We build surface-analysis chambers that run for months at ultra-high vacuum, where oil and vibration spoil the measurement. We need a diode sputter ion pump of the 100 L/s class that bolts straight to the chamber.

1. **Quantity:** 300 pumps a year. This is a mid-priced catalogue item, and vacuum performance comes before the last saving.
2. **Speed at the inlet, for nitrogen:** at least 90 L/s when fresh and 65 L/s when saturated.
3. **Ultimate pressure:** 1e-8 Pa or lower after a bake.
4. **Life:** at least 40,000 h at 1e-4 Pa.
5. **Chamber port:** CF100, 152 mm across and 20 mm thick, with 16 clear holes for M8 on a 130.3 mm circle and a 2 mm copper gasket. We use M8 x 50 bolts from the chamber side, so a nut and washer must fit behind the pump's flange at every hole.
6. **Supply:** our controllers give +7 kV through a cable with an SHV 10 kV plug. The pump's connector must be covered when the cable is off. We also need an M6 point for our protective earth.
7. **Bake:** 250 °C with the magnets in place. Plastic caps and loose leads may come off first.
8. **Size as shipped:** no more than 350 mm wide, 190 mm deep and 400 mm high.
9. **Mass:** no more than 40 kg, with points for a hoist.
10. **Delivery:** sealed under vacuum, so that the inside stays clean until we open it. The pump must stand on a bench and hang from its flange.
11. **Service:** a technician can take the magnets off with hand tools, and they must go back one way up only.

# The design

## What the brief asks of the cells

A diode pump needs many small anode tubes at +7 kV between earthed titanium plates, with a magnetic field along the tubes. I aim for 0.10 to 0.15 T in the cells and at least 3 mm between live and earthed metal in vacuum.

The inlet does not limit the speed: a 100 mm opening passes about 11.6 L/s per cm² × 78.5 cm² = 910 L/s. The cells do. With 64 of them, 90 L/s means at least 90 / 64 = 1.4 L/s each, before losses on the way in. That is already high in the usual range of 0.3 to 2 L/s, so the speed has to be tested.

The other load cases are 1 bar on every wall, the pull of the gasket screws, and the bake. I design the bake for 300 °C, to have margin over 250 °C.

## Where the magnets go

The field falls quickly as the gap between the magnets grows, so this settles the layout.

| Layout | Result |
|---|---|
| Cells in the column, magnets outside it | The gap is about 115 mm: 0.38 × 60 / (60 + 115) = 0.13 T, or 0.09 T after a third is lost to fringing. Too weak |
| One deep pocket with 64 cells | Six rows are 96 mm deep and need magnets about 105 mm wide. A 10 mm yoke would carry 0.19 × 105 × 220 / (10 × 249) = 1.8 T and saturate. The pump would also hang off-centre |
| **Two flat pockets, 32 cells each** | The gap is 58 mm: 0.38 × 60 / (60 + 58) = 0.19 T, or 0.13 T after fringing. The yoke carries 1.0 T |

Each pocket is 51 mm wide inside. It opens into a column 112 × 144 mm, which leads up to the inlet.

Neodymium magnets would be smaller, but they do not survive the bake. Samarium-cobalt would, at a much higher price. I take ferrite tiles of 110 × 58 × 30 mm, two on each yoke leg.

## An element that can grow in the bake

The anode tubes are 18 mm across, 28 mm long and 0.5 mm thick. They stand in three staggered rows of 11, 10 and 11, with 8 mm to the titanium on each side. A strap ties them together, and four alumina standoffs hold each anode. A metal cup round the foot of each standoff keeps sputtered titanium from bridging it. The smallest live gap in the element is 4.5 mm, from strap to cup.

Stainless steel grows more than titanium. Over 200 mm and 280 K the difference is 200 × 8e-6 × 280 = 0.45 mm, so the anode has 0.8 mm of end play. The body outgrows the element by about 0.27 mm at each end, and slit tabs on the brackets bend to take it.

A 0.5 mm strip joins both anodes to the feedthrough pin. Its loop keeps their movement off the brazed insulator.

## Walls against one bar

Bent sheet and TIG welds need no press tools, which suits 300 pumps a year. Drawn shells would need dies.

For an unbroken column of 3 mm sheet, the corner moment is 0.1 × (109³ + 141³) / (12 × 250) = 137 N·mm per mm. That gives 6 × 137 / 3² = 91 MPa, against a yield near 100 MPa for 304L at 300 °C. That leaves under a tenth, and the pocket mouths are not in that sum. The whole body must be worked out before release, with thicker sheet if it needs it, and the first one needs a pressure test. The 2 mm pocket sides see about 0.5 × 0.1 × (65 / 2)² = 53 MPa.

No screw pierces the vacuum wall. Yokes and face plates screw into bosses welded on its outside.

## Shipping it sealed

The blank closes the inlet on a copper gasket with all 16 screws. Biting the copper takes about 300 N per mm of knife edge, or 110 kN in all. The screws pull 7.5 mm outside the edge, so the 10.8 mm section sees 6 × 300 × 7.5 / 10.8² = 116 MPa. Hot 316LN yields near 145 MPa. A blank 10 mm thick overall would see 222 MPa.

A copper tube brazed into the blank is pinched shut after the bake, and a soft red cap covers its sharp end.

## Room behind the flange

The high-voltage port leaves the neck sideways, 16 mm below the flange. An M8 x 50 bolt stands about 10 mm below the flange and clears the port by 1.6 mm. The corners of the two nearest nuts clear the port's collar by only about 0.1 mm. A washer at its 1.8 mm limit uses that up, so the port must move down by 1 mm.

The connector is a bought weld-in feedthrough. A screwed cap covers it when the cable is off.

## Magnets that come off and go back

Each yoke is a U of 10 mm steel on two M6 screws, 75 mm above and 95 mm below the middle, so it fits one way up only. A dowel hangs its 9 kg on the lower boss while the screws are out. On a plain dowel only friction would keep it there, 0.15 × 90 = 13.5 N, and a light pull could drop it on a hand or foot. So the dowel has a 10 mm head that sits 1.9 mm deep behind a rim on the boss, and the upright pump lets go of a yoke only when it is lifted by 2 mm, as long as the dowel stays in the yoke. The screws pass 6.6 mm holes, so the joint can slide by the 170 × 5e-6 × 280 = 0.24 mm that the body outgrows the yoke.

Each yoke also has an M8 thread for a lifting eye. At about 6 N·m the two screws clamp with some 10 kN, and friction at 0.15 holds 1.5 kN against the 160 N on each eye.

## Materials and processes

| Pieces | Material | Process | What it asks of the shape |
|---|---|---|---|
| Walls, pockets, top plate, floor | 304L | Laser, bend, TIG | Bend radius at least the thickness; seams welded inside or fused right through |
| Neck, port, bosses, cups, dowels | 304L | Turning | Spigots and thin weld lips |
| Inlet flange, blank | 304L, 316LN | Turning, drilling, milling | Outer flank of the knife edge milled in a spiral |
| Pinch tube | OFHC copper | Sawn tube | Brazed socket |
| Anode tubes | 304L | Sawn tube, spot welded | One stock size |
| Straps, brackets, link | 304L | Laser, bend | Holes clear of the bends |
| Cathodes | Titanium grade 2 | Laser, drilling | Flat, 2 mm |
| Standoffs | Alumina | Pressed and fired | No threads |
| Yokes | Mild steel S235, nickel plated | Laser, bend, milling | 12 mm inner radius, clear of the magnets |
| Magnet locators | 316L | Laser | Flat frame |
| Housing covers and ends | Steel DC01, heat-proof paint | Laser, bend, weld | One corner radius |
| Face plates | 304L, brushed | Laser, bend | Sunk screws |
| Guard cap | Brass C360, chromed | Turning | Thread relief |

Magnets, feedthrough, gasket, nuts, washer, screws, red cap and lead are bought.

## Building it from the bottom

1. Weld neck, port, top plate, flange and feedthrough into a head. Braze the tube into the blank.
2. Build the elements clean, on the bench.
3. Weld walls, pockets and bosses, then weld the head on from inside through the open bottom. Wash the empty body.
4. Slide the elements up and out into their pockets and tack their tabs. Fit the link from below, and its nuts through the inlet.
5. Check gaps and insulation, then weld in the floor with argon inside.
6. Leak test, fit gasket and blank, pump down and bake.
7. Slide on the magnets with a fixture, lower their dowels behind the rims of the bosses, run the pump and pinch off the tube. Fit covers, face plates, caps and lead.

## Check against the brief

| Need | Verdict |
|---|---|
| 300 a year | Not shown: no piece needs a forming die except the pressed standoffs, but the welding and baking hours for six pumps a week are to be worked out |
| Mid price | Not costed; parts and hours must be priced before release |
| 90 / 65 L/s | To be tested, once the losses on the way in are calculated |
| 1e-8 Pa | To be tested |
| 40,000 h | Not shown: that is 4.6 years, so the wear of the 2 mm titanium must be calculated, and checked in a shorter run at higher pressure |
| CF100, nuts at all holes | Met at 14 holes; open at the two by the port, where the nuts have only about 0.1 mm until it is lowered |
| +7 kV, SHV, cover, M6 earth | Met in layout; 4.5 mm smallest gap in the element; feedthrough sizes to be confirmed |
| 250 °C bake | To be tested; growth is allowed for to 300 °C, wall strength is open |
| 350 × 190 × 400 mm | Met: about 305 wide over the lead, 168 deep, 349 high over the red cap |
| 40 kg, hoist points | Met: 32.5 kg, two M8 threads |
| Sealed, stands and hangs | Met in layout; seal to be leak tested |
| Magnets off and on, one way up | One way up: met. Hand tools undo the screws, but lifting and sliding 9 kg off and on without the factory's fixture is to be tested |

I accept these weak spots:
- Argon is pumped at only a few percent of the nitrogen speed, as in any plain diode.
- Worn elements mean cutting and rewelding the body, the price of having no large seal.
- The bracket tabs reach about 3 × 1 × 0.27 / 20² = 0.2% strain in each bake. Annealed 304L stands that over 10,000 times, which is acceptable for a few hundred bakes.
- The bores of port and guard cap must be checked against the feedthrough supplier's drawing before release.

Before release, the first pump must also show, after a bake with its magnets on, that an unscrewed yoke comes off only when it is lifted, as its 9 kg could fall on a hand or foot. Only a press fit of 0.025 mm keeps the dowel in the yoke, and at 300 °C the stainless shaft outgrows its steel hole by 6 × 5e-6 × 280 = 0.008 mm, which can squeeze it past yield and leave it loose when cold. So the dowel's outer end must also be welded to the yoke, which isn't in the model yet.

design.py (build123d, millimetres) builds the pieces and their assembly, and ends with product, the parts list, where each made piece names the folder of its shop programs. Its other words: bodies: what moves as one, the first standing still; joins: how the copies of a body hold; order: each copy with the way it comes from, and how far; yearly: how many are made in a year; spec: the ratings, loads, sizes and flows of such a product; harnesses: wires and cables with their ends, holds and runs, cut to length; fills: oil, gas, sand, potting or vacuum in a vessel, not drawn.

FILE: design.py
"""Diode sputter ion pump, about 100 L/s, +7 kV, as shipped: blanked and pinched off."""
from math import cos, dist, pi, radians, tan

from build123d import *


# Outside
HEIGHT = 255
MID = HEIGHT / 2
COLUMN_W, COLUMN_D = 118, 168
PUMP_W, HOUSING_D, HOUSING_R = 294, 142, 15
FOIL, STRIP, SHEET = 0.5, 1, 2
PLAY, EDGE_BREAK = 0.2, 0.3
GAP = 0.5  # between bent or welded pieces
FACE_RETURN = 15
FACE_SCREW_PITCH = (221, 94)
COVER_SCREW_X, COVER_SCREW_PITCH = 98, 233
COVER_X = COLUMN_W / 2 + 2 * GAP
COVER_W, COVER_D = PUMP_W / 2 - COVER_X, HOUSING_D / 2 - GAP
# Places on a housing's end: above the middle, and from the seam
EYE_AT, SEAM_SCREW_AT, EARTH_AT = (102, 13), (91, 13), (66, 35)
EYE_HOLE = 10
CLEAR = {3: 3.4, 4: 4.5, 6: 6.6, 8: 8.4}
SUNK_HEAD = {3: 6.72, 4: 8.96, 5: 11.2}  # ISO 10642
SUNK_HOLE = {3: 3.4, 4: 5.6, 5: 7.8}  # leaves a land under the head in 2 mm sheet
TAP_MOUTH = {3: 3.4, 4: 5.4, 5: 7.6, 6: 6.6, 8: 9}  # chamfer of a tapped hole
BUTTON_HEAD = {3: 5.7, 4: 7.6, 8: 14}  # ISO 7380
KEY = {3: 2, 4: 2.5, 5: 3, 8: 5}

# Vacuum body: a column with two flat pockets
BODY_W, BODY_D, WALL_T, PLATE_T = 112, 144, 3, 4
WALL_H = HEIGHT - 2 * PLATE_T
# Floor and pocket sides enter only so far, which leaves open corners that are fused right through from outside
FLOOR_ROOT, POCKET_ROOT = 1, 0.5
FLOOR_T = PLATE_T + FLOOR_ROOT
MOUTH_H, MOUTH_W, MOUTH_R, POCKET_L = 233, 51, 1.5, 67
POCKET_H, BAND_W = MOUTH_H + 2 * SHEET, MOUTH_W + 2 * POCKET_ROOT
POCKET_X = BODY_W / 2 + POCKET_L
PLATE_BOSS_D, YOKE_BOSS_D = 10, 22  # the wide one spreads a push on the housing over the pocket's end
PLATE_BOSS_L = (COLUMN_D - BODY_D) / 2 - SHEET
EARTH_BOSS_AT = (-42, 67)  # the protective earth, on the top plate behind the neck
WASHER_D, WASHER_T = 12, 0.5
WELD_FIT = 0.1

# Inlet: DN100 CF (ISO 3669) with clear holes
CF_D, CF_T, CF_BORE, CF_CIRCLE, CF_HOLES = 152, 20, 100, 130.3, 16
CF_RECESS, CF_KNIFE, CF_TIP, CF_FLOOR, CF_FLANK = 120.6, 115.3, 0.65, 1.2, 20
CF_SLOPE = tan(radians(CF_FLANK))
CF_ROOT = CF_TIP + (CF_RECESS - CF_KNIFE) / 2 * CF_SLOPE
CF_FOOT = CF_KNIFE - 2 * (CF_FLOOR - CF_TIP) * CF_SLOPE
CF_ROOT_R = 0.5  # the outer flank is milled in a spiral, as the lathe has no face-grooving tool
GASKET_D, GASKET_BORE, GASKET_T, BITE = 120.45, 101.8, 2, 0.3
LEAK_W, LEAK_DEPTH, LEAK_ANGLE = 3, 1, -22.5
FLANGE_Z, FLANGE_CHAMFER = 286, 2
NECK_D, NECK_T, NECK_SPIGOT, NECK_SOCKET = 108, 3, 106, 10
NECK_Z = HEIGHT - PLATE_T
NECK_L = FLANGE_Z + NECK_SOCKET - NECK_Z
GASKET_Z = FLANGE_Z + CF_T - CF_TIP - BITE
BLANK_Z = GASKET_Z + GASKET_T - CF_TIP - BITE
BLANK_T, BLANK_CHAMFER = 13, 1
DISH_D, DISH_DEPTH, HUB_D, NOTCH_D = 108, 1, 20, 8
HEAD_SEAT_D, HEAD_SEAT_DEPTH = 14.5, 4.5
PLATE_NUT_W, PLATE_NUT_T = 14, 6  # two-hole nuts under the flange
NIPPLE_D, NIPPLE_ROOT, NIPPLE_H = 12.6, 12.2, 5  # a barb for the red cap
TUBE_D, TUBE_T, TUBE_L, TUBE_SOCKET, PINCH_L, PINCH_TAPER = 8, 1, 24, 4, 3, 10
RED_CAP_D, RED_CAP_BORE, RED_CAP_L = 13.5, 12, 30
CF_PLACES = PolarLocations(CF_CIRCLE / 2, CF_HOLES, 180 / CF_HOLES).locations
BUTTON_PLACES = CF_PLACES[2::4]
SUNK_PLACES = [place for i, place in enumerate(CF_PLACES) if i % 4 != 2]  # the seal needs all 16 screws
LEAK_PLACES = PolarLocations(CF_D / 2, 2, LEAK_ANGLE).locations

# High-voltage port and its guard cap
HV_Z = FLANGE_Z - 16
PORT_D, PORT_SPIGOT, PORT_X = 18, 16.5, 47  # 2 slimmer than its collar, so that the ends of M8 x 50 bolts clear it
COLLAR_D, COLLAR_L, GUARD_X = 20, 8, 76
PORT_L, PORT_SHOULDER = GUARD_X - PORT_X, GUARD_X - NECK_D / 2
GUARD_D, GUARD_L, GUARD_CHAMFER = 16, 47, 1
SEAM_Z, SEAM_W, SEAM_D = 38, 0.6, 15.2
# Their inside
LIP_D, LIP_L, PORT_BORE, SEAT_DEPTH = 14.3, 2, 12.7, 13
SOCKET_M, SOCKET_PITCH, SOCKET_DEPTH = 15, 1, 10
GUARD_THREAD, GUARD_RELIEF, GUARD_RELIEF_D, GUARD_BORE, GUARD_DEPTH = 8, 2, 13.6, 11.5, 45
LUG_T, SWIVEL_D, SWIVEL_L = 0.8, 6, 1.2  # the cap turns in its tether's ring
WELD_TUBE_L, WELD_TUBE_T, SHOULDER_D, SHOULDER_L = PORT_L - SEAT_DEPTH, 0.5, 13.6, 3
JACK_D, JACK_L, BAYONET_W, BAYONET_D, BAYONET_Z = 9.6, 57, 11, 2, 52
INSULATOR_D, INSULATOR_Z, INSULATOR_L, WELL_D, WELL_DEPTH = 8.2, -7, 56, 5, 20
PIN_D, PIN_Z, PIN_L = 2.4, -24, 64

# Pumping element: 32 Penning cells in three staggered rows
CELL_D, CELL_T, CELL_L, CELL_ROW, CELL_GAP = 18, 0.5, 28, 11, 8
ROW_PITCH = CELL_D * cos(radians(30))
CELLS = [(row * ROW_PITCH, (i - (n - 1) / 2) * CELL_D)
         for row, n in ((1, CELL_ROW), (0, CELL_ROW - 1), (-1, CELL_ROW)) for i in range(n)]
ANODE_X = 89
STRAP_W, STRAP_H = 20, CELL_ROW * CELL_D + 2 * STRIP
STRAP_X = ANODE_X + ROW_PITCH + CELL_D / 2 + STRIP
STRAP_SHORT, STRAP_LONG, STRAP_R = 48, 76, 4
STANDOFF_D, STANDOFF_L, STANDOFF_PITCH = 8, 10.5, 15
PEG_D, SHIELD_PEG, ANODE_PEG = 4, 4, 3
END_PLAY = 0.8  # above the upper standoffs, whose pegs stay 3.2 deep in their shields; at 300 C the anode outgrows the titanium by 0.5
SHIELD_D, SHIELD_BORE, SHIELD_H, SHIELD_FLOOR = 14, 12, 8, 2
SHIELD_SPIGOT, SHIELD_SPIGOT_L = 8, 2  # stands through the bracket, and is tacked to it there
ELEMENT_W, ELEMENT_H = 58, STRAP_H + END_PLAY + 2 * (STANDOFF_L + SHIELD_FLOOR + STRIP)
BRACKET_W, BRACKET_FLANGE = CELL_L + 2 * CELL_GAP, 11.5
CATHODE_SCREW_PITCH, CATHODE_SCREW_EDGE = 42, 6.5
VENT_L, VENT_W = 9, 1.2  # lets the air out from under each nut
TAB_W, TAB_H = 20, 6
SLIT_W, SLIT_L = 2, 13  # the tabs flex as the body outgrows the titanium
TAB_X = BODY_W / 2 - WALL_T - ANODE_X
LINK_W, LINK_PITCH, LOOP_X, LOOP_Y = 10, 88, 29, 25
LINK_Z = MID + (STRAP_H - END_PLAY) / 2
LOOP_H = HV_Z - PIN_D / 2 - LINK_Z

# Magnet assembly: north faces on one leg and south faces on the other give the cells 0.10 to 0.14 T
YOKE_T, YOKE_R, YOKE_H, YOKE_L = 10, 12, 249, 85
YOKE_W, YOKE_X = HOUSING_D - 2 * SHEET, PUMP_W / 2 - SHEET
YOKE_SCREW_Z = (75, -95)  # unequal, so that the yoke goes on one way up only
YOKE_SEAT_D, YOKE_SEAT_DEPTH = 11, 6.4  # DIN 974; the heads slide on these flat seats as the body outgrows the yoke in a bake
RIM_T, GROOVE_D, GROOVE_W = 4, 17, 4  # at the yoke's end of each boss; its foot stays wide
DOWEL_D, DOWEL_L = 6, YOKE_T + RIM_T  # sets the yoke's height, and hangs it on the lower boss while its screws are out
DOWEL_PRESS = 0.025  # its shaft is larger than the yoke's hole by this
HOOK_D, HOOK_T = 10, 3  # the dowel's head, behind the boss's rim until the yoke is lifted
YOKE_LIFT = 2.5
DOWEL_Z = YOKE_SCREW_Z[1] + (YOKE_BOSS_D + DOWEL_D + PLAY) / 2
YOKE_BOSS_L = YOKE_X - YOKE_T - POCKET_X
MAGNET_H, MAGNET_W, MAGNET_T, MAGNET_X = 110, 58, 30, 89.5
MAGNET_PLAY = 0.6
LOCATOR_H, LOCATOR_W, LOCATOR_SCREW_X, LOCATOR_SCREW_PITCH = 246, 66, 78, 234
LOCATOR_X = YOKE_X - YOKE_T - YOKE_R - LOCATOR_W / 2

X, Y, Z = Vector(1, 0, 0), Vector(0, 1, 0), Vector(0, 0, 1)
ON_EDGE = (Align.CENTER, Align.MIN)
ABOVE = (Align.CENTER, Align.CENTER, Align.MIN)
BELOW = (Align.CENTER, Align.CENTER, Align.MAX)


def at(origin, up, along=Z):
    """The place of a piece whose z points up and whose x points along."""
    return Plane(origin, along, up).location


def on_cover_end(place):
    return at((-place[0], COVER_W, HOUSING_D / 2 - place[1]), Y)


# Screw places, each in the coordinates of its piece, z out of the hole
FACE_SCREWS = [at(place.position, -Z, X) for place in GridLocations(*FACE_SCREW_PITCH, 2, 2)]
COVER_SCREWS = [at((end * COVER_SCREW_PITCH / 2, COVER_SCREW_X - COVER_X, 0), -Z, X) for end in (-1, 1)]
CATHODE_SCREWS = GridLocations(CATHODE_SCREW_PITCH, ELEMENT_H - 2 * CATHODE_SCREW_EDGE, 2, 2).locations
LOCATOR_SCREWS = [Pos(LOCATOR_SCREW_X - LOCATOR_X, end * LOCATOR_SCREW_PITCH / 2) for end in (-1, 1)]
YOKE_SCREWS = [at((z, 0, 0), -Z, X) for z in YOKE_SCREW_Z]
PLATE_NUT_HOLES = [Pos(0, 0, PLATE_NUT_T) * place for place in CF_PLACES[:2]]
YOKE_THREADS = [(size, at(place, -Z, X)) for size, place in ((8, EYE_AT), (3, SEAM_SCREW_AT), (4, EARTH_AT))]
YOKE_THREADS += [(4, at((end * pitch / 2, side * YOKE_W / 2, YOKE_X - x), side * Y)) for side in (-1, 1) for end in (-1, 1)
                 for x, pitch in ((COVER_SCREW_X, COVER_SCREW_PITCH), (LOCATOR_SCREW_X, LOCATOR_SCREW_PITCH))]


def channel(length, width, depth, t, r):
    """A sheet bent to a U: its back on z = 0, its length along x."""
    with BuildPart() as part:
        with BuildSketch(Plane.YZ):
            RectangleRounded(width, 2 * depth, r + t, align=ON_EDGE)
            offset(amount=-t, mode=Mode.SUBTRACT)
            Rectangle(width, depth, align=ON_EDGE, mode=Mode.INTERSECT)
        extrude(amount=length / 2, both=True)
    return part.part


def cf_recess():
    """The room of the gasket and its knife edge, under a seal face at z = 0."""
    with BuildPart() as part:
        with BuildSketch(Plane.XZ) as section:
            Polygon((0, 0), (0, -CF_FLOOR), (CF_FOOT / 2, -CF_FLOOR), (CF_KNIFE / 2, -CF_TIP),
                    (CF_RECESS / 2, -CF_ROOT), (CF_RECESS / 2, 0), align=None)
            fillet(section.vertices().sort_by(Axis.Y)[0], CF_ROOT_R)
        revolve()
    return part.part


def make_wall():
    with BuildPart() as part:
        add(channel(WALL_H, BODY_D, BODY_W / 2, WALL_T, WALL_T))
        with BuildSketch():
            RectangleRounded(MOUTH_H, MOUTH_W, MOUTH_R)
        extrude(amount=WALL_T, mode=Mode.SUBTRACT)
    return part.part


def make_pocket_band():
    return channel(BAND_W, POCKET_H, POCKET_L, SHEET, SHEET)


def make_pocket_side():
    with BuildPart() as part:
        with BuildSketch() as outline:
            Rectangle(POCKET_L - SHEET, MOUTH_H, align=(Align.MIN, Align.CENTER))
            fillet(outline.vertices().group_by(Axis.X)[-1], SHEET)
        extrude(amount=SHEET)
    return part.part


def make_floor():
    with BuildPart() as part:
        with BuildSketch():
            RectangleRounded(BODY_W - 2 * WALL_T - PLAY, BODY_D - 2 * WALL_T - PLAY, WALL_T)
        extrude(amount=FLOOR_T)
    return part.part


def make_top_plate():
    with BuildPart() as part:
        with BuildSketch():
            Rectangle(COLUMN_W, COLUMN_D - 2 * (FACE_RETURN + GAP))
            RectangleRounded(COLUMN_W - 2 * (SHEET + GAP), COLUMN_D - 2 * (SHEET + GAP), SHEET)
        extrude(amount=PLATE_T)
        Hole((NECK_SPIGOT + PLAY) / 2)
    return part.part


def boss(size, d, length):
    with BuildPart() as part:
        Cylinder(d / 2, length, align=BELOW)
        CounterSinkHole(size / 2, TAP_MOUTH[size] / 2, counter_sink_angle=90)
    return part.part


def make_plate_boss():
    return boss(5, PLATE_BOSS_D, PLATE_BOSS_L)


def make_yoke_boss():
    with BuildPart() as part:
        add(boss(6, YOKE_BOSS_D, YOKE_BOSS_L))
        with BuildSketch(Plane.XY.offset(-RIM_T)):  # the groove for the dowel's head
            Circle(YOKE_BOSS_D)
            Circle(GROOVE_D / 2, mode=Mode.SUBTRACT)
        extrude(amount=-GROOVE_W, mode=Mode.SUBTRACT)
    return part.part


def make_neck():
    with BuildPart() as part:
        Cylinder(NECK_SPIGOT / 2, NECK_L, align=ABOVE)
        with Locations((0, 0, PLATE_T)):
            Cylinder(NECK_D / 2, FLANGE_Z - HEIGHT - PLAY, align=ABOVE)
        Hole(NECK_D / 2 - NECK_T)
        with BuildSketch(Plane.YZ), Locations((0, HV_Z - NECK_Z)):
            Circle(PORT_SPIGOT / 2)
        extrude(amount=NECK_D, mode=Mode.SUBTRACT)
    return part.part


def make_inlet_flange():
    with BuildPart() as part:
        Cylinder(CF_D / 2, CF_T, align=ABOVE)
        chamfer(part.edges().sort_by(Axis.Z)[0], FLANGE_CHAMFER)
        Hole(CF_BORE / 2)
        Hole((NECK_SPIGOT + PLAY) / 2, NECK_SOCKET)
        with Locations((0, 0, CF_T)):
            add(cf_recess(), mode=Mode.SUBTRACT)
        with Locations(CF_PLACES):
            Hole(CLEAR[8] / 2)
        with BuildSketch(Plane.XY.offset(CF_T)), Locations(LEAK_PLACES):  # leak-test grooves
            SlotCenterToCenter(CF_D - CF_RECESS, LEAK_W)
        extrude(amount=-LEAK_DEPTH, mode=Mode.SUBTRACT)
    return part.part


def make_gasket():
    """As seated, with the bite of both knife edges."""
    tip = CF_KNIFE / 2
    with BuildPart() as part:
        Cylinder(GASKET_D / 2, GASKET_T / 2, align=ABOVE)
        Hole(GASKET_BORE / 2)
        with BuildSketch(Plane.XZ):
            Polygon((tip - BITE * CF_SLOPE, 0), (tip + BITE / CF_SLOPE, 0), (tip, BITE), align=None)
        revolve(mode=Mode.SUBTRACT)
        mirror(about=Plane.XY.offset(GASKET_T / 2))
    return part.part


def make_blank():
    with BuildPart() as part:
        Cylinder(CF_D / 2, BLANK_T, align=ABOVE)
        chamfer(part.edges().sort_by(Axis.Z)[-1], BLANK_CHAMFER)
        with Locations((0, 0, BLANK_T)):
            Cylinder(DISH_D / 2, DISH_DEPTH, align=BELOW, mode=Mode.SUBTRACT)
            Cylinder(HUB_D / 2, DISH_DEPTH, align=BELOW)
            Cone(NIPPLE_ROOT / 2, NIPPLE_D / 2, NIPPLE_H, align=ABOVE)
        chamfer(part.edges().sort_by(Axis.Z)[-1], EDGE_BREAK)
        add(cf_recess(), rotation=(180, 0, 0), mode=Mode.SUBTRACT)
        with Locations((0, 0, BLANK_T + NIPPLE_H)):
            CounterBoreHole(TUBE_D / 2 - TUBE_T, (TUBE_D + WELD_FIT) / 2, TUBE_SOCKET)
        with Locations(BUTTON_PLACES):
            Hole(CLEAR[8] / 2)
        with Locations((0, 0, BLANK_T)), Locations(SUNK_PLACES):
            CounterBoreHole(CLEAR[8] / 2, HEAD_SEAT_D / 2, HEAD_SEAT_DEPTH)
        with Locations(LEAK_PLACES):  # notches lead the helium probe to the grooves
            Hole(NOTCH_D / 2)
    return part.part


def make_pinch_tube():
    """Squeezed flat after the bake, until its walls cold weld and part in a feather edge."""
    width = pi * (TUBE_D - TUBE_T) / 2 + TUBE_T
    round_end, flat_start = Plane.XY.offset(TUBE_L - PINCH_L - PINCH_TAPER), Plane.XY.offset(TUBE_L - PINCH_L)
    with BuildPart() as part:
        Cylinder(TUBE_D / 2, round_end.origin.Z, align=ABOVE)
        Hole(TUBE_D / 2 - TUBE_T)
        with BuildSketch(round_end):
            Circle(TUBE_D / 2)
        with BuildSketch(flat_start):
            Ellipse(width / 2, TUBE_T)
        with BuildSketch(Plane.XY.offset(TUBE_L)):
            Ellipse(width / 2, TUBE_T / 10)
        loft(ruled=True)
        with BuildSketch(round_end):
            Circle(TUBE_D / 2 - TUBE_T)
        with BuildSketch(flat_start):
            Ellipse(width / 2 - TUBE_T, 0.05)
        loft(mode=Mode.SUBTRACT)
    return part.part


def make_port():
    """Stands on the neck by its shoulder; spigot and lip are both welded on the vacuum side."""
    with BuildPart() as part:
        Cylinder(COLLAR_D / 2, COLLAR_L, align=BELOW)
        chamfer(part.edges().filter_by(GeomType.CIRCLE), EDGE_BREAK)
        Cylinder(PORT_D / 2, PORT_SHOULDER, align=BELOW)
        Cylinder((PORT_SPIGOT - WELD_FIT) / 2, PORT_L - LIP_L, align=BELOW)
        Cylinder(LIP_D / 2, PORT_L, align=BELOW)
        CounterBoreHole(PORT_BORE / 2, (SOCKET_M - SOCKET_PITCH) / 2, SEAT_DEPTH)
        Hole(SOCKET_M / 2, SOCKET_DEPTH)
    return part.part


def make_guard_cap():
    """Covers the whole jack, and is unscrewed to plug the cable on."""
    with BuildPart() as part:
        Cylinder(GUARD_D / 2, GUARD_L, align=ABOVE)
        chamfer(part.edges().sort_by(Axis.Z)[-1], GUARD_CHAMFER)
        with Locations((0, 0, SEAM_Z)):
            Cylinder(GUARD_D / 2, SEAM_W, align=BELOW, mode=Mode.SUBTRACT)
            Cylinder(SEAM_D / 2, SEAM_W, align=BELOW)
        Cylinder(SWIVEL_D / 2, GUARD_L + SWIVEL_L, align=ABOVE)
        Cylinder(GUARD_RELIEF_D / 2, GUARD_RELIEF, align=BELOW)
        with Locations((0, 0, -GUARD_RELIEF)):
            Cylinder(SOCKET_M / 2, GUARD_THREAD - GUARD_RELIEF, align=BELOW)
        chamfer(part.edges().sort_by(Axis.Z)[0], (SOCKET_M - GUARD_RELIEF_D) / 2)
        with Locations(at((0, 0, -GUARD_THREAD), -Z, X)):
            CounterBoreHole(4 / 2, GUARD_BORE / 2, GUARD_DEPTH)
    return part.part


def make_anode_tube():
    with BuildPart() as part:
        Cylinder(CELL_D / 2, CELL_L)
        Hole(CELL_D / 2 - CELL_T)
    return part.part


def make_anode_strap():
    """Wraps three sides of the tubes; the long arm reaches the link."""
    with BuildPart() as part:
        add(channel(STRAP_W, STRAP_H, STRAP_LONG, STRIP, STRIP))
        with Locations((0, -STRAP_H / 2, STRAP_SHORT)):
            Box(STRAP_W, STRAP_W, STRAP_LONG, align=ABOVE, mode=Mode.SUBTRACT)
        fillet(part.edges().filter_by(Axis.Y).filter_by_position(Axis.Z, STRAP_SHORT - 1, STRAP_LONG + 1), STRAP_R)
        with Locations(Plane.XZ):
            with Locations((0, STRAP_X - ANODE_X)), GridLocations(0, STANDOFF_PITCH, 1, 2):
                Hole(PEG_D / 2)
        with Locations(at((0, STRAP_H / 2, STRAP_X - LINK_PITCH / 2), Y)):
            Hole(CLEAR[3] / 2, STRIP)
    return part.part


def make_standoff():
    with BuildPart() as part:
        Cylinder(STANDOFF_D / 2, STANDOFF_L, align=ABOVE)
        with Locations((0, 0, -SHIELD_PEG)):
            Cylinder((PEG_D - PLAY) / 2, SHIELD_PEG + STANDOFF_L + ANODE_PEG, align=ABOVE)
        chamfer(part.edges().filter_by(GeomType.CIRCLE).sort_by(Axis.Z)[::5], EDGE_BREAK)
    return part.part


def make_sputter_shield():
    with BuildPart() as part:
        Cylinder(SHIELD_D / 2, SHIELD_H, align=ABOVE)
        Cylinder((SHIELD_SPIGOT - PLAY) / 2, SHIELD_SPIGOT_L, align=BELOW)
        with Locations((0, 0, SHIELD_H)):
            CounterBoreHole(PEG_D / 2, SHIELD_BORE / 2, SHIELD_H - SHIELD_FLOOR)
    return part.part


def make_bracket():
    with BuildPart() as part:
        add(channel(ELEMENT_W, BRACKET_W, BRACKET_FLANGE, STRIP, STRIP))
        with BuildSketch(Plane.XZ):  # the tab that lies on the body's wall
            with BuildLine():
                FilletPolyline((0, STRIP / 2), (TAB_X - STRIP / 2, STRIP / 2), (TAB_X - STRIP / 2, -TAB_H), radius=1.5 * STRIP)
            trace(line_width=STRIP)
        extrude(amount=TAB_W / 2, both=True)
        with BuildSketch(), Locations((-ELEMENT_W / 2, 0)), GridLocations(0, TAB_W + SLIT_W, 1, 2):
            SlotOverall(2 * SLIT_L, SLIT_W)
        extrude(amount=STRIP, mode=Mode.SUBTRACT)
        with GridLocations(STANDOFF_PITCH, 0, 2, 1):
            Hole(SHIELD_SPIGOT / 2)
        with BuildSketch(Plane.XZ), Locations((0, CATHODE_SCREW_EDGE)), GridLocations(CATHODE_SCREW_PITCH, 0, 2, 1):
            Circle(CLEAR[3] / 2)
            SlotOverall(VENT_L, VENT_W)
        extrude(amount=BRACKET_W, both=True, mode=Mode.SUBTRACT)
    return part.part


def make_cathode():
    with BuildPart() as part:
        with BuildSketch():
            RectangleRounded(ELEMENT_W, ELEMENT_H, 3)
        extrude(amount=SHEET)
        with Locations((0, 0, SHEET)), Locations(CATHODE_SCREWS):
            CounterSinkHole(SUNK_HOLE[3] / 2, SUNK_HEAD[3] / 2, counter_sink_angle=90)
    return part.part


def make_link():
    """A bar across both anodes, and a springy loop that ends under the pin and spares it their movement."""
    with BuildPart() as part:
        with BuildSketch():
            SlotCenterToCenter(LINK_PITCH, LINK_W)
            with GridLocations(LINK_PITCH, 0, 2, 1):
                Circle(CLEAR[3] / 2, mode=Mode.SUBTRACT)
        extrude(amount=FOIL)
        with Locations(at((LOOP_X, LOOP_Y, LOOP_H / 2), -Y, X)):
            add(channel(LINK_W, LOOP_H, LOOP_Y + LINK_W / 2, FOIL, 2 * FOIL))
    return part.part


def make_yoke():
    with BuildPart() as part:
        add(channel(YOKE_H, YOKE_W, YOKE_L, YOKE_T, YOKE_R))
        with Locations(YOKE_SCREWS):
            CounterBoreHole(CLEAR[6] / 2, YOKE_SEAT_D / 2, YOKE_SEAT_DEPTH)
        for size, place in YOKE_THREADS:
            with Locations(place):
                CounterSinkHole(size / 2, TAP_MOUTH[size] / 2, YOKE_T, 90)
        with Locations((DOWEL_Z, 0)):
            Hole(DOWEL_D / 2)
    return part.part


def make_locator():
    with BuildPart() as part:
        with BuildSketch() as frame:
            Rectangle(LOCATOR_W, LOCATOR_H)
            chamfer(frame.vertices(), 6)  # clears the welds of floor and top plate
            with Locations((MAGNET_X - LOCATOR_X, 0)):
                Rectangle(MAGNET_W + MAGNET_PLAY, 2 * MAGNET_H + MAGNET_PLAY, mode=Mode.SUBTRACT)
        extrude(amount=SHEET)
        with Locations(LOCATOR_SCREWS):
            Hole(CLEAR[4] / 2)
    return part.part


def make_cover():
    with BuildPart() as part:
        add(channel(HEIGHT, 2 * COVER_W, COVER_D, SHEET, HOUSING_R - SHEET))
        split(bisect_by=Plane.ZX)
        with Locations(COVER_SCREWS):
            CounterSinkHole(SUNK_HOLE[4] / 2, SUNK_HEAD[4] / 2, counter_sink_angle=90)
    return part.part


def make_closing_cover():
    """The other half of a housing, with holes for a lifting eye and two screws."""
    with BuildPart() as part:
        add(make_cover())
        with Locations(on_cover_end(EYE_AT)):
            Hole(EYE_HOLE / 2, SHEET)
        with Locations(on_cover_end(EARTH_AT)):
            Hole(CLEAR[4] / 2, SHEET)
        with Locations(on_cover_end(SEAM_SCREW_AT)):
            CounterSinkHole(SUNK_HOLE[3] / 2, SUNK_HEAD[3] / 2, SHEET, 90)
    return part.part


def make_cover_end():
    with BuildPart() as part:
        with BuildSketch() as outline:
            Rectangle(COVER_W - SHEET, YOKE_W - GAP, align=(Align.MIN, Align.CENTER))
            fillet(outline.vertices().group_by(Axis.X)[-1], HOUSING_R - SHEET)
        extrude(amount=SHEET)
    return part.part


def make_face_plate():
    with BuildPart() as part:
        add(channel(HEIGHT, COLUMN_W, FACE_RETURN, SHEET, SHEET))
        with Locations(FACE_SCREWS):
            CounterSinkHole(SUNK_HOLE[5] / 2, SUNK_HEAD[5] / 2, counter_sink_angle=90)
    return part.part


def make_magnet():
    with BuildPart() as part:
        Box(MAGNET_W, MAGNET_H, MAGNET_T, align=ABOVE)
    return part.part


def make_shell():
    with BuildPart() as part:
        Cylinder((PORT_BORE - WELD_FIT) / 2, WELD_TUBE_L, align=ABOVE)
        with Locations((0, 0, WELD_TUBE_L)):
            Cylinder(SHOULDER_D / 2, SHOULDER_L, align=ABOVE)
        Cylinder(JACK_D / 2, JACK_L, align=ABOVE)
        with Locations(at((0, 0, BAYONET_Z), Y)):
            Cylinder(BAYONET_D / 2, BAYONET_W)
        Hole(INSULATOR_D / 2)
        Hole((PORT_BORE - WELD_FIT) / 2 - WELD_TUBE_T, WELD_TUBE_L)
    return part.part


def make_insulator():
    with BuildPart() as part:
        Cylinder(INSULATOR_D / 2, INSULATOR_L, align=ABOVE)
        with Locations((0, 0, INSULATOR_L)):
            CounterBoreHole(PIN_D / 2, WELL_D / 2, WELL_DEPTH)
    return part.part


def rod(d, length):
    with BuildPart() as part:
        Cylinder(d / 2, length, align=ABOVE)
        chamfer(part.edges().filter_by(GeomType.CIRCLE), EDGE_BREAK)
    return part.part


def make_pin():
    return rod(PIN_D, PIN_L)


def make_dowel():
    """Pressed into the yoke from inside."""
    with BuildPart() as part:
        add(rod(DOWEL_D + DOWEL_PRESS, DOWEL_L + HOOK_T))
        with Locations((0, 0, DOWEL_L)):
            Cylinder(HOOK_D / 2, HOOK_T, align=ABOVE)
    return part.part


def make_plate_nut():
    with BuildPart() as part:
        with BuildSketch():
            SlotArc(Edge.make_circle(CF_CIRCLE / 2, start_angle=180 / CF_HOLES, end_angle=540 / CF_HOLES), PLATE_NUT_W)
        extrude(amount=PLATE_NUT_T)
        with Locations(PLATE_NUT_HOLES):
            Hole(8 / 2)
    return part.part


def make_earth_bolt():
    with BuildPart() as part:
        with BuildSketch():
            RegularPolygon(10 / 2, 6, major_radius=False)
        extrude(amount=4)
        Cylinder(6 / 2, 10, align=BELOW)
    return part.part


def make_earth_washer():
    with BuildPart() as part:
        Cylinder(WASHER_D / 2, WASHER_T, align=ABOVE)
        Hole(6.4 / 2)
    return part.part


def make_red_cap():
    with BuildPart() as part:
        Cylinder(RED_CAP_D / 2, RED_CAP_L, align=ABOVE)
        fillet(part.edges().sort_by(Axis.Z)[-1], 2)
        Hole(RED_CAP_BORE / 2, RED_CAP_L - 1.5)
    return part.part


def make_sunk_screw(d, length):
    with BuildPart() as part:
        Cone(d / 2, SUNK_HEAD[d] / 2, (SUNK_HEAD[d] - d) / 2, align=BELOW)
        Cylinder(d / 2, length, align=BELOW)
        with BuildSketch():
            RegularPolygon(KEY[d] / 2, 6, major_radius=False)
        extrude(amount=-0.4 * d, mode=Mode.SUBTRACT)
    return part.part


def make_button_screw(d, length):
    rim, top = BUTTON_HEAD[d] / 2, 0.55 * d
    with BuildPart() as part:
        with BuildSketch(Plane.XZ):
            with BuildLine():
                side = Polyline((0.45 * rim, top), (0, top), (0, -length), (d / 2, -length), (d / 2, 0), (rim, 0), (rim, 0.15 * top))
                RadiusArc(side @ 0, side @ 1, rim)
            make_face()
        revolve()
        with BuildSketch(Plane.XY.offset(top)):
            RegularPolygon(KEY[d] / 2, 6, major_radius=False)
        extrude(amount=-0.35 * d, mode=Mode.SUBTRACT)
    return part.part


def make_yoke_screw():
    with BuildPart() as part:
        Cylinder(10 / 2, 6, align=ABOVE)
        Cylinder(6 / 2, 12, align=BELOW)
        with BuildSketch(Plane.XY.offset(6)):
            RegularPolygon(5 / 2, 6, major_radius=False)
        extrude(amount=-3.3, mode=Mode.SUBTRACT)
    return part.part


def make_nut():
    with BuildPart() as part:
        with BuildSketch():
            RegularPolygon(5.5 / 2, 6, major_radius=False)
        extrude(amount=2.4)
        Hole(3 / 2)
    return part.part


if __name__ == "__main__":
    wall, band, pocket_side, face_plate = make_wall(), make_pocket_band(), make_pocket_side(), make_face_plate()
    plate_boss, yoke_boss, yoke, locator, magnet = make_plate_boss(), make_yoke_boss(), make_yoke(), make_locator(), make_magnet()
    tube, strap, standoff, shield = make_anode_tube(), make_anode_strap(), make_standoff(), make_sputter_shield()
    bracket, cathode, nut, plate_nut, dowel = make_bracket(), make_cathode(), make_nut(), make_plate_nut(), make_dowel()
    cover, closing_cover, cover_end = make_cover(), make_closing_cover(), make_cover_end()
    sunk = {d: make_sunk_screw(d, length) for d, length in {3: 8, 4: 10, 5: 10}.items()}
    button = {d: make_button_screw(d, length) for d, length in {3: 6, 4: 8, 8: 40}.items()}
    cathode_screw, sunk_flange_screw, yoke_screw = make_sunk_screw(3, 6), make_button_screw(8, 35), make_yoke_screw()

    # The left half is the right half turned about the inlet's axis
    halves = [Pos(0, 0, MID) * Rot(0, 0, turn) for turn in (0, 180)]
    quarters = [half * Rot(turn, 0, 0) for half in halves for turn in (0, 180)]
    faces = [half * at((0, -COLUMN_D / 2, 0), Y) for half in halves]
    covers = [quarter * at((COVER_X, -HOUSING_D / 2, 0), Y) for quarter in quarters]
    locators = [quarter * at((LOCATOR_X, YOKE_W / 2 - YOKE_T, 0), -Y, X) for quarter in quarters]
    cathodes = [quarter * at((ANODE_X, -BRACKET_W / 2, 0), -Y, X) for quarter in quarters]
    brackets = [quarter * Pos(ANODE_X, 0, -ELEMENT_H / 2) for quarter in quarters]
    shields = [place * Pos(side * STANDOFF_PITCH / 2, 0, STRIP) for place in brackets for side in (-1, 1)]
    settled = Pos(0, 0, -END_PLAY / 2)  # the anodes stand on their lower standoffs
    standoffs = [settled * place * Pos(0, 0, SHIELD_FLOOR + END_PLAY / 2) for place in shields]
    yokes = [half * at((YOKE_X, 0, 0), -X) for half in halves]
    magnets = [place * Pos(MAGNET_X - LOCATOR_X, side * MAGNET_H / 2) for place in locators for side in (-1, 1)]
    blank_top = Pos(0, 0, BLANK_Z + BLANK_T)
    feedthrough, earth = at((PORT_X, 0, HV_Z), X), Pos(*EARTH_BOSS_AT, HEIGHT + YOKE_BOSS_L)

    assembly = Compound(children=[
        Location() * make_floor(),  # Floor-1
        *[half * at((BODY_W / 2, 0, 0), -X) * wall for half in halves],  # Wall
        *[half * at((POCKET_X, 0, 0), -X, Y) * band for half in halves],  # Pocket band
        *[quarter * at((BODY_W / 2, -MOUTH_W / 2, 0), -Y, X) * pocket_side for quarter in quarters],  # Pocket side
        *[face * place * Pos(0, 0, -SHEET) * plate_boss for face in faces for place in FACE_SCREWS],  # Plate boss
        *[back * place * Pos(0, 0, -YOKE_T) * yoke_boss for back in yokes for place in YOKE_SCREWS],  # Yoke boss
        Pos(0, 0, NECK_Z) * make_top_plate(),  # Top plate-1
        earth * yoke_boss,  # Earth boss-1
        earth * make_earth_washer(),  # Earth washer-1
        earth * Pos(0, 0, WASHER_T) * make_earth_bolt(),  # Earth bolt-1
        Pos(0, 0, NECK_Z) * make_neck(),  # Neck-1
        Pos(0, 0, FLANGE_Z) * make_inlet_flange(),  # Inlet flange-1
        Pos(0, 0, GASKET_Z) * make_gasket(),  # Gasket-1
        Pos(0, 0, BLANK_Z) * make_blank(),  # Blank-1
        *[blank_top * place * Pos(0, 0, -HEAD_SEAT_DEPTH) * sunk_flange_screw for place in SUNK_PLACES],  # Sunk flange screw
        *[blank_top * place * button[8] for place in BUTTON_PLACES],  # Button flange screw
        *[Pos(0, 0, FLANGE_Z - PLATE_NUT_T) * place * plate_nut for place in PolarLocations(0, CF_HOLES // 2)],  # Plate nut
        blank_top * Pos(0, 0, NIPPLE_H - TUBE_SOCKET) * make_pinch_tube(),  # Pinch tube-1
        blank_top * make_red_cap(),  # Red cap-1
        at((GUARD_X, 0, HV_Z), X) * make_port(),  # Port-1
        feedthrough * make_shell(),  # Shell-1
        feedthrough * Pos(0, 0, INSULATOR_Z) * make_insulator(),  # Insulator-1
        feedthrough * Pos(0, 0, PIN_Z) * make_pin(),  # Pin-1
        at((GUARD_X, 0, HV_Z), X) * make_guard_cap(),  # Guard cap-1
        *[settled * half * at((STRAP_X, 0, 0), -X, -Y) * strap for half in halves],  # Anode strap
        *[settled * half * at((ANODE_X + x, 0, z), Y) * tube for half in halves for x, z in CELLS],  # Anode tube
        *[place * standoff for place in standoffs],  # Standoff
        *[place * shield for place in shields],  # Sputter shield
        *[place * bracket for place in brackets],  # Bracket
        *[place * cathode for place in cathodes],  # Cathode
        *[plate * place * Pos(0, 0, SHEET) * cathode_screw for plate in cathodes for place in CATHODE_SCREWS],  # Cathode screw
        *[plate * place * at((0, 0, -STRIP), -Z, X) * nut for plate in cathodes for place in CATHODE_SCREWS],  # Cathode nut
        Pos(0, 0, LINK_Z) * make_link(),  # Link-1
        *[at((side * LINK_PITCH / 2, 0, LINK_Z - STRIP), -Z, X) * button[3] for side in (1, -1)],  # Link screw
        *[Pos(side * LINK_PITCH / 2, 0, LINK_Z + FOIL) * nut for side in (1, -1)],  # Link nut
        *[back * yoke for back in yokes],  # Yoke
        *[back * Pos(DOWEL_Z, 0, GAP) * dowel for back in yokes],  # Dowel
        *[place * locator for place in locators],  # Locator
        *[frame * place * Pos(0, 0, SHEET) * button[4] for frame in locators for place in LOCATOR_SCREWS],  # Locator screw
        *[place * magnet for place in magnets],  # Magnet
        *[back * place * Pos(0, 0, -YOKE_SEAT_DEPTH) * yoke_screw for back in yokes for place in YOKE_SCREWS],  # Yoke screw
        *[place * cover for place in covers[::2]],  # Cover
        *[place * closing_cover for place in covers[1::2]],  # Closing cover
        *[half * Pos(COVER_X, -GAP / 2, z) * cover_end for half in halves for z in (-MID, MID - SHEET)],  # Cover end
        *[sheet * place * sunk[4] for sheet in covers for place in COVER_SCREWS],  # Cover screw
        *[sheet * on_cover_end(SEAM_SCREW_AT) * sunk[3] for sheet in covers[1::2]],  # Seam screw
        *[place * face_plate for place in faces],  # Face plate
        *[face * place * sunk[5] for face in faces for place in FACE_SCREWS],  # Face screw
        covers[1] * on_cover_end(EARTH_AT) * Pos(0, 0, LUG_T) * button[4],  # Earth screw-1
        covers[3] * on_cover_end(EARTH_AT) * button[4],  # Earth screw-2
        at((GUARD_X + GUARD_L + SWIVEL_L, 0, HV_Z), X) * button[4],  # Earth screw-3
    ])


def made(folder, material="stainless steel 304L", finish="stainless steel", **more):
    return {"folder": folder, "material": material, "finish": finish, **more}


def screw(size, finish="stainless steel"):
    return {"bought": size, "material": "stainless steel 304", "finish": finish}


def thread(d, pitch, place, length, male=False):
    return {"male": male, "d": d, "pitch": pitch, "from": place.position, "to": (place * Pos(0, 0, -length)).position}


def copies(name, each, k=1):
    """The k-th set of so many copies of a piece."""
    return [f"{name}-{each * (k - 1) + i + 1}" for i in range(each)]


def put(names, way, travel=40):
    return {"put": [names] if isinstance(names, str) else names, "from": way, "travel": travel}


def half_joins(k):
    tubes, strap, wall, band = copies("Anode tube", len(CELLS), k), f"Anode strap-{k}", f"Wall-{k}", f"Pocket band-{k}"
    # Anodes are spot welded in a jig that draws the strap on to the tubes. All else is TIG, shields and tabs only tacked.
    spot = [(tubes[i], tubes[j]) for i, a in enumerate(CELLS) for j, b in enumerate(CELLS) if a[0] > b[0] and dist(a, b) < CELL_D + 1]
    spot += [(tube, strap) for tube in tubes[:CELL_ROW] + [tubes[-CELL_ROW], tubes[-1]]]
    tig = [(wall, other) for other in ["Floor-1", "Top plate-1", band, *copies("Pocket side", 2, k), *copies("Bracket", 2, k)]]
    tig += [(wall, f"Plate boss-{i}") for i in ((2, 4, 5, 7), (1, 3, 6, 8))[k - 1]]
    tig += [(band, other) for other in copies("Pocket side", 2, k) + copies("Yoke boss", 2, k)]
    tig += [(f"Bracket-{i}", shield) for i in (2 * k - 1, 2 * k) for shield in copies("Sputter shield", 2, i)]
    tig += [(f"Cover-{k}", end) for end in copies("Cover end", 2, k)]
    return [[a, b, "weld"] for a, b in spot + tig] + [[tile, f"Yoke-{k}", "magnet"] for tile in copies("Magnet", 4, k)]


def half_groups(k, out, front):
    """What is built aside for one half: body half, element ends, element, magnet assembly and cover."""
    a, b = 2 * k - 1, 2 * k
    ends, sides = ((a, -Z), (b, Z)), ((a, front), (b, -front))
    return [
        {"group": f"half {k}", "steps": [
            {"put": [f"Pocket band-{k}"]}, *[put(f"Pocket side-{i}", way) for i, way in sides],
            put(copies("Yoke boss", 2, k), out), put(f"Wall-{k}", -out)]},
        *[{"group": f"end {i}", "steps": [{"put": [f"Bracket-{i}"]}, put(copies("Sputter shield", 2, i), -way)]} for i, way in ends],
        {"group": f"element {k}", "steps": [
            {"put": [f"Anode strap-{k}"]}, *[put(tube, front) for tube in copies("Anode tube", len(CELLS), k)],
            *[put(names, way) for i, way in ends for names in (copies("Standoff", 2, i), f"@end {i}")],
            *[step for i, way in sides for step in (
                put(f"Cathode-{i}", way), put(copies("Cathode screw", 4, i), way), put(copies("Cathode nut", 4, i), -way, 6))]]},
        {"group": f"magnets {k}", "steps": [
            {"put": [f"Yoke-{k}"]}, put(f"Dowel-{k}", -out),
            *[{"put": names, "path": [way * 12, -out * 90]} for i, way in sides for names in (
                [f"Locator-{i}"], copies("Locator screw", 2, i), [f"Magnet-{2 * i - 1}"], [f"Magnet-{2 * i}"])]]},
        {"group": f"cover {k}", "steps": [{"put": [f"Cover-{k}"]}, *[put(f"Cover end-{i}", way) for i, way in ends]]},
    ]


def housing_steps(k, out, front):
    return [{"put": [f"@magnets {k}"], "path": [Z * YOKE_LIFT, out * 100]}, put(copies("Yoke screw", 2, k), out),
            put(f"@cover {k}", front, 170), put(copies("Cover screw", 2, 2 * k - 1), front),
            put(f"Closing cover-{k}", -front, 100), put(copies("Cover screw", 2, 2 * k), -front),
            put([f"Seam screw-{k}", f"Earth screw-{k}"], out),
            put(f"Face plate-{k}", front), put(copies("Face screw", 4, k), front)]


SIDES = [(1, X, -Y), (2, -X, Y)]
ALUMINA, BLACK = "ceramic Al2O3", "#1c1e22 paint"
FEEDTHROUGH = "weld-in coaxial feedthrough SHV 10 kV 5 A, bakeable to 450 C"  # its brazed seals are not drawn

product = {
    "name": "Diode sputter ion pump, 100 L/s, DN100 CF",
    "yearly": 300,
    "pieces": {
        "Floor": made("floor"),
        "Wall": made("wall"),
        "Pocket band": made("pocket_band"),
        "Pocket side": made("pocket_side"),
        "Plate boss": made("plate_boss"),
        "Yoke boss": made("yoke_boss"),
        "Top plate": made("top_plate"),
        "Earth boss": made("yoke_boss"),
        "Neck": made("neck"),
        "Inlet flange": made("inlet_flange"),
        "Blank": made("blank", "stainless steel 316LN"),
        "Pinch tube": made("pinch_tube", "copper OFHC", "copper", set=True),  # starts longer, and the pinch severs the rest
        "Port": made("port", threads=[thread(SOCKET_M, SOCKET_PITCH, Location(), SOCKET_DEPTH)]),
        "Guard cap": made("guard_cap", "brass C360", "chrome",  # does not gall in the stainless port
                          threads=[thread(SOCKET_M, SOCKET_PITCH, Pos(0, 0, -GUARD_RELIEF), GUARD_THREAD - GUARD_RELIEF, True)]),
        "Anode strap": made("anode_strap"),
        "Anode tube": made("anode_tube"),
        "Standoff": made("standoff", ALUMINA, "white ceramic"),
        "Sputter shield": made("sputter_shield"),
        "Bracket": made("bracket"),
        "Cathode": made("cathode", "titanium grade 2", "titanium"),
        "Link": made("link"),
        "Yoke": made("yoke", "mild steel S235", "nickel"),
        "Locator": made("locator", "stainless steel 316L"),
        "Cover": made("cover", "steel DC01", BLACK),
        "Closing cover": made("closing_cover", "steel DC01", BLACK),
        "Cover end": made("cover_end", "steel DC01", BLACK),
        "Face plate": made("face_plate", finish="brushed stainless steel"),
        "Magnet": {"bought": "ferrite block magnet Y30, 0.38 T, ground to 110 x 58 x 30", "material": "ferrite magnet", "finish": "dark grey", "grams": 940},
        "Shell": {"bought": FEEDTHROUGH, "material": "stainless steel 304L", "finish": "stainless steel"},
        "Insulator": {"bought": FEEDTHROUGH, "material": ALUMINA, "finish": "white ceramic"},
        "Pin": {"bought": FEEDTHROUGH, "material": "nickel alloy 200", "finish": "nickel"},
        "Gasket": {"bought": "CF100 copper gasket", "material": "copper OFHC", "finish": "copper"},
        "Plate nut": {"bought": "CF100 plate nut, 2 x M8", "material": "stainless steel 304", "finish": "stainless steel",
                      "threads": [thread(8, 1.25, place, PLATE_NUT_T) for place in PLATE_NUT_HOLES]},
        "Red cap": {"bought": "soft push-on end cap 12 x 30", "material": "TPE", "finish": "#d8322c plastic", "grams": 1.3},
        "Sunk flange screw": screw("ISO7380 M8x35", "silver"),  # plated, so as not to seize in the bake
        "Button flange screw": screw("ISO7380 M8x40", "silver"),
        "Cathode screw": screw("ISO10642 M3x6"),
        "Cathode nut": screw("ISO4032 M3"),
        "Link screw": screw("ISO7380 M3x6"),
        "Link nut": screw("ISO4032 M3"),
        "Locator screw": screw("ISO7380 M4x8"),
        "Yoke screw": screw("ISO4762 M6x12"),
        "Dowel": made("dowel"),
        "Cover screw": screw("ISO10642 M4x10", "blackened steel"),
        "Seam screw": screw("ISO10642 M3x8", "blackened steel"),
        "Face screw": screw("ISO10642 M5x10"),
        "Earth screw": screw("ISO7380 M4x8", "blackened steel"),
        "Earth bolt": screw("ISO4017 M6x10"),
        "Earth washer": screw("DIN137 M6"),
    },
    "bodies": {"pump": []},  # nothing moves in use; the caps and the blank come off before it
    "joins": [
        *half_joins(1), *half_joins(2),
        *[[a, b, "weld"] for a, b in (("Wall-1", "Wall-2"), ("Top plate-1", "Neck-1"), ("Neck-1", "Inlet flange-1"), ("Neck-1", "Port-1"),
                                      ("Port-1", "Shell-1"), ("Top plate-1", "Earth boss-1"), ("Pin-1", "Link-1"))],  # TIG
        ["Blank-1", "Pinch tube-1", "braze"],
        ["Red cap-1", "Blank-1", "press"], ["Dowel-1", "Yoke-1", "press"], ["Dowel-2", "Yoke-2", "press"],
    ],
    "order": [
        # The seams of the head and of the pockets' mouths are welded on the vacuum side; jigs set all bosses from the walls
        {"group": "head", "steps": [{"put": ["Neck-1"]}, put("Port-1", X), put("Top plate-1", -Z), put("Earth boss-1", Z),
                                    put("Inlet flange-1", Z), put(["Shell-1", "Insulator-1", "Pin-1"], X, 60)]},
        {"group": "blank", "steps": [{"put": ["Blank-1"]}, put("Pinch tube-1", Z)]},
        *[group for side in SIDES for group in half_groups(*side)],
        {"put": ["@half 1"]}, put("@half 2", -X),  # butt welds, fused right through
        *[put(copies("Plate boss", 4, k), front) for k, out, front in SIDES],
        put("@head", Z),  # welded inside, through the open bottom; the empty body is then washed for the last time
        *[{"put": [f"@element {k}"], "path": [-out * POCKET_L, -Z * HEIGHT]} for k, out, front in SIDES],
        {"put": ["Link-1"], "path": [-Y * STRAP_W, -Z * FLANGE_Z]},
        put(copies("Link screw", 2), -Z, HEIGHT),
        *[{"put": [f"Link nut-{k}"], "path": [Z * 6, -out * 30, Z * 90]} for k, out, front in SIDES],
        put("Floor-1", -Z),  # with argon inside, once gaps and insulation are checked
        put("Gasket-1", Z), put("@blank", Z),
        *[put(f"Plate nut-{i}", place.x_axis.direction) for i, place in enumerate(CF_PLACES[::2], 1)],
        put(copies("Button flange screw", 4), Z), put(copies("Sunk flange screw", 12), Z),
        # Here the pump is evacuated and baked; the tube is pinched off after a run with the magnets on
        *[step for side in SIDES for step in housing_steps(*side)],
        put("Red cap-1", Z), put("Guard cap-1", X), put("Earth screw-3", X),
        *[{"put": [name], "path": [Z * 11, Y * 30]} for name in ("Earth washer-1", "Earth bolt-1")],
    ],
    "harnesses": [{  # tethers the guard cap and carries no current; its ring there swivels freely
        "name": "Earth lead",
        "ends": {"cap": {"on": "Earth screw-3", "by": "ring M6", "at": [GUARD_X + GUARD_L, 0, HV_Z], "out": Y, "row": X},
                 "housing": {"on": "Earth screw-1", "by": "ring M4", "at": [PUMP_W / 2, EARTH_AT[1], MID + EARTH_AT[0]], "out": [0, 0.9, -0.4], "row": X}},
        "runs": [["cap", 160, [125, 45, 268], [126, 75, 257], [145, 73, 232], [152, 58, 192], "housing"]],
        "wires": [["chassis", "cap.1", "housing.1", "AWG16 PTFE white", 0]],
    }],
    "fills": [{"in": "Floor-1", "of": "vacuum", "litres": 5.4}],
    "spec": {
        "size": [PUMP_W, COLUMN_D, 349],
        "mates": [["Inlet flange-1", "CF100 flange", [0, 0, FLANGE_Z + CF_T], [0, 0, 1]], ["Gasket-1", "CF100 gasket"],
                  ["Shell-1", "SHV 10 kV jack", [PORT_X + JACK_L, 0, HV_Z], [1, 0, 0]]],
        "vacuum": ["Floor-1", "Top plate-1", "Neck-1", "Inlet flange-1", "Gasket-1", "Blank-1", "Pinch tube-1",
                   "Port-1", "Shell-1", "Insulator-1", "Pin-1",
                   *copies("Wall", 2), *copies("Pocket band", 2), *copies("Pocket side", 4)],
        "mbar": 5e-11, "grams": 32500,
        "bake_c": 300, "range_c": [5, 300],  # with the red cap and the lead off
        "volts": 7000, "watts": 10,  # at 1e-6 mbar; the overcurrent trip and the interlock are in the controller
        "flows": [{"of": "nitrogen", "bar": 0, "in": [0, 0, FLANGE_Z + NECK_SOCKET], "out": [side * ANODE_X, 0, MID + CELL_D / 2], "bore": 6}
                  for side in (1, -1)],  # there is no outlet: the gas stays in the cells
        "loads": [{"in": "Wall-1", "bar": 1}],  # the atmosphere presses from outside
    },
}
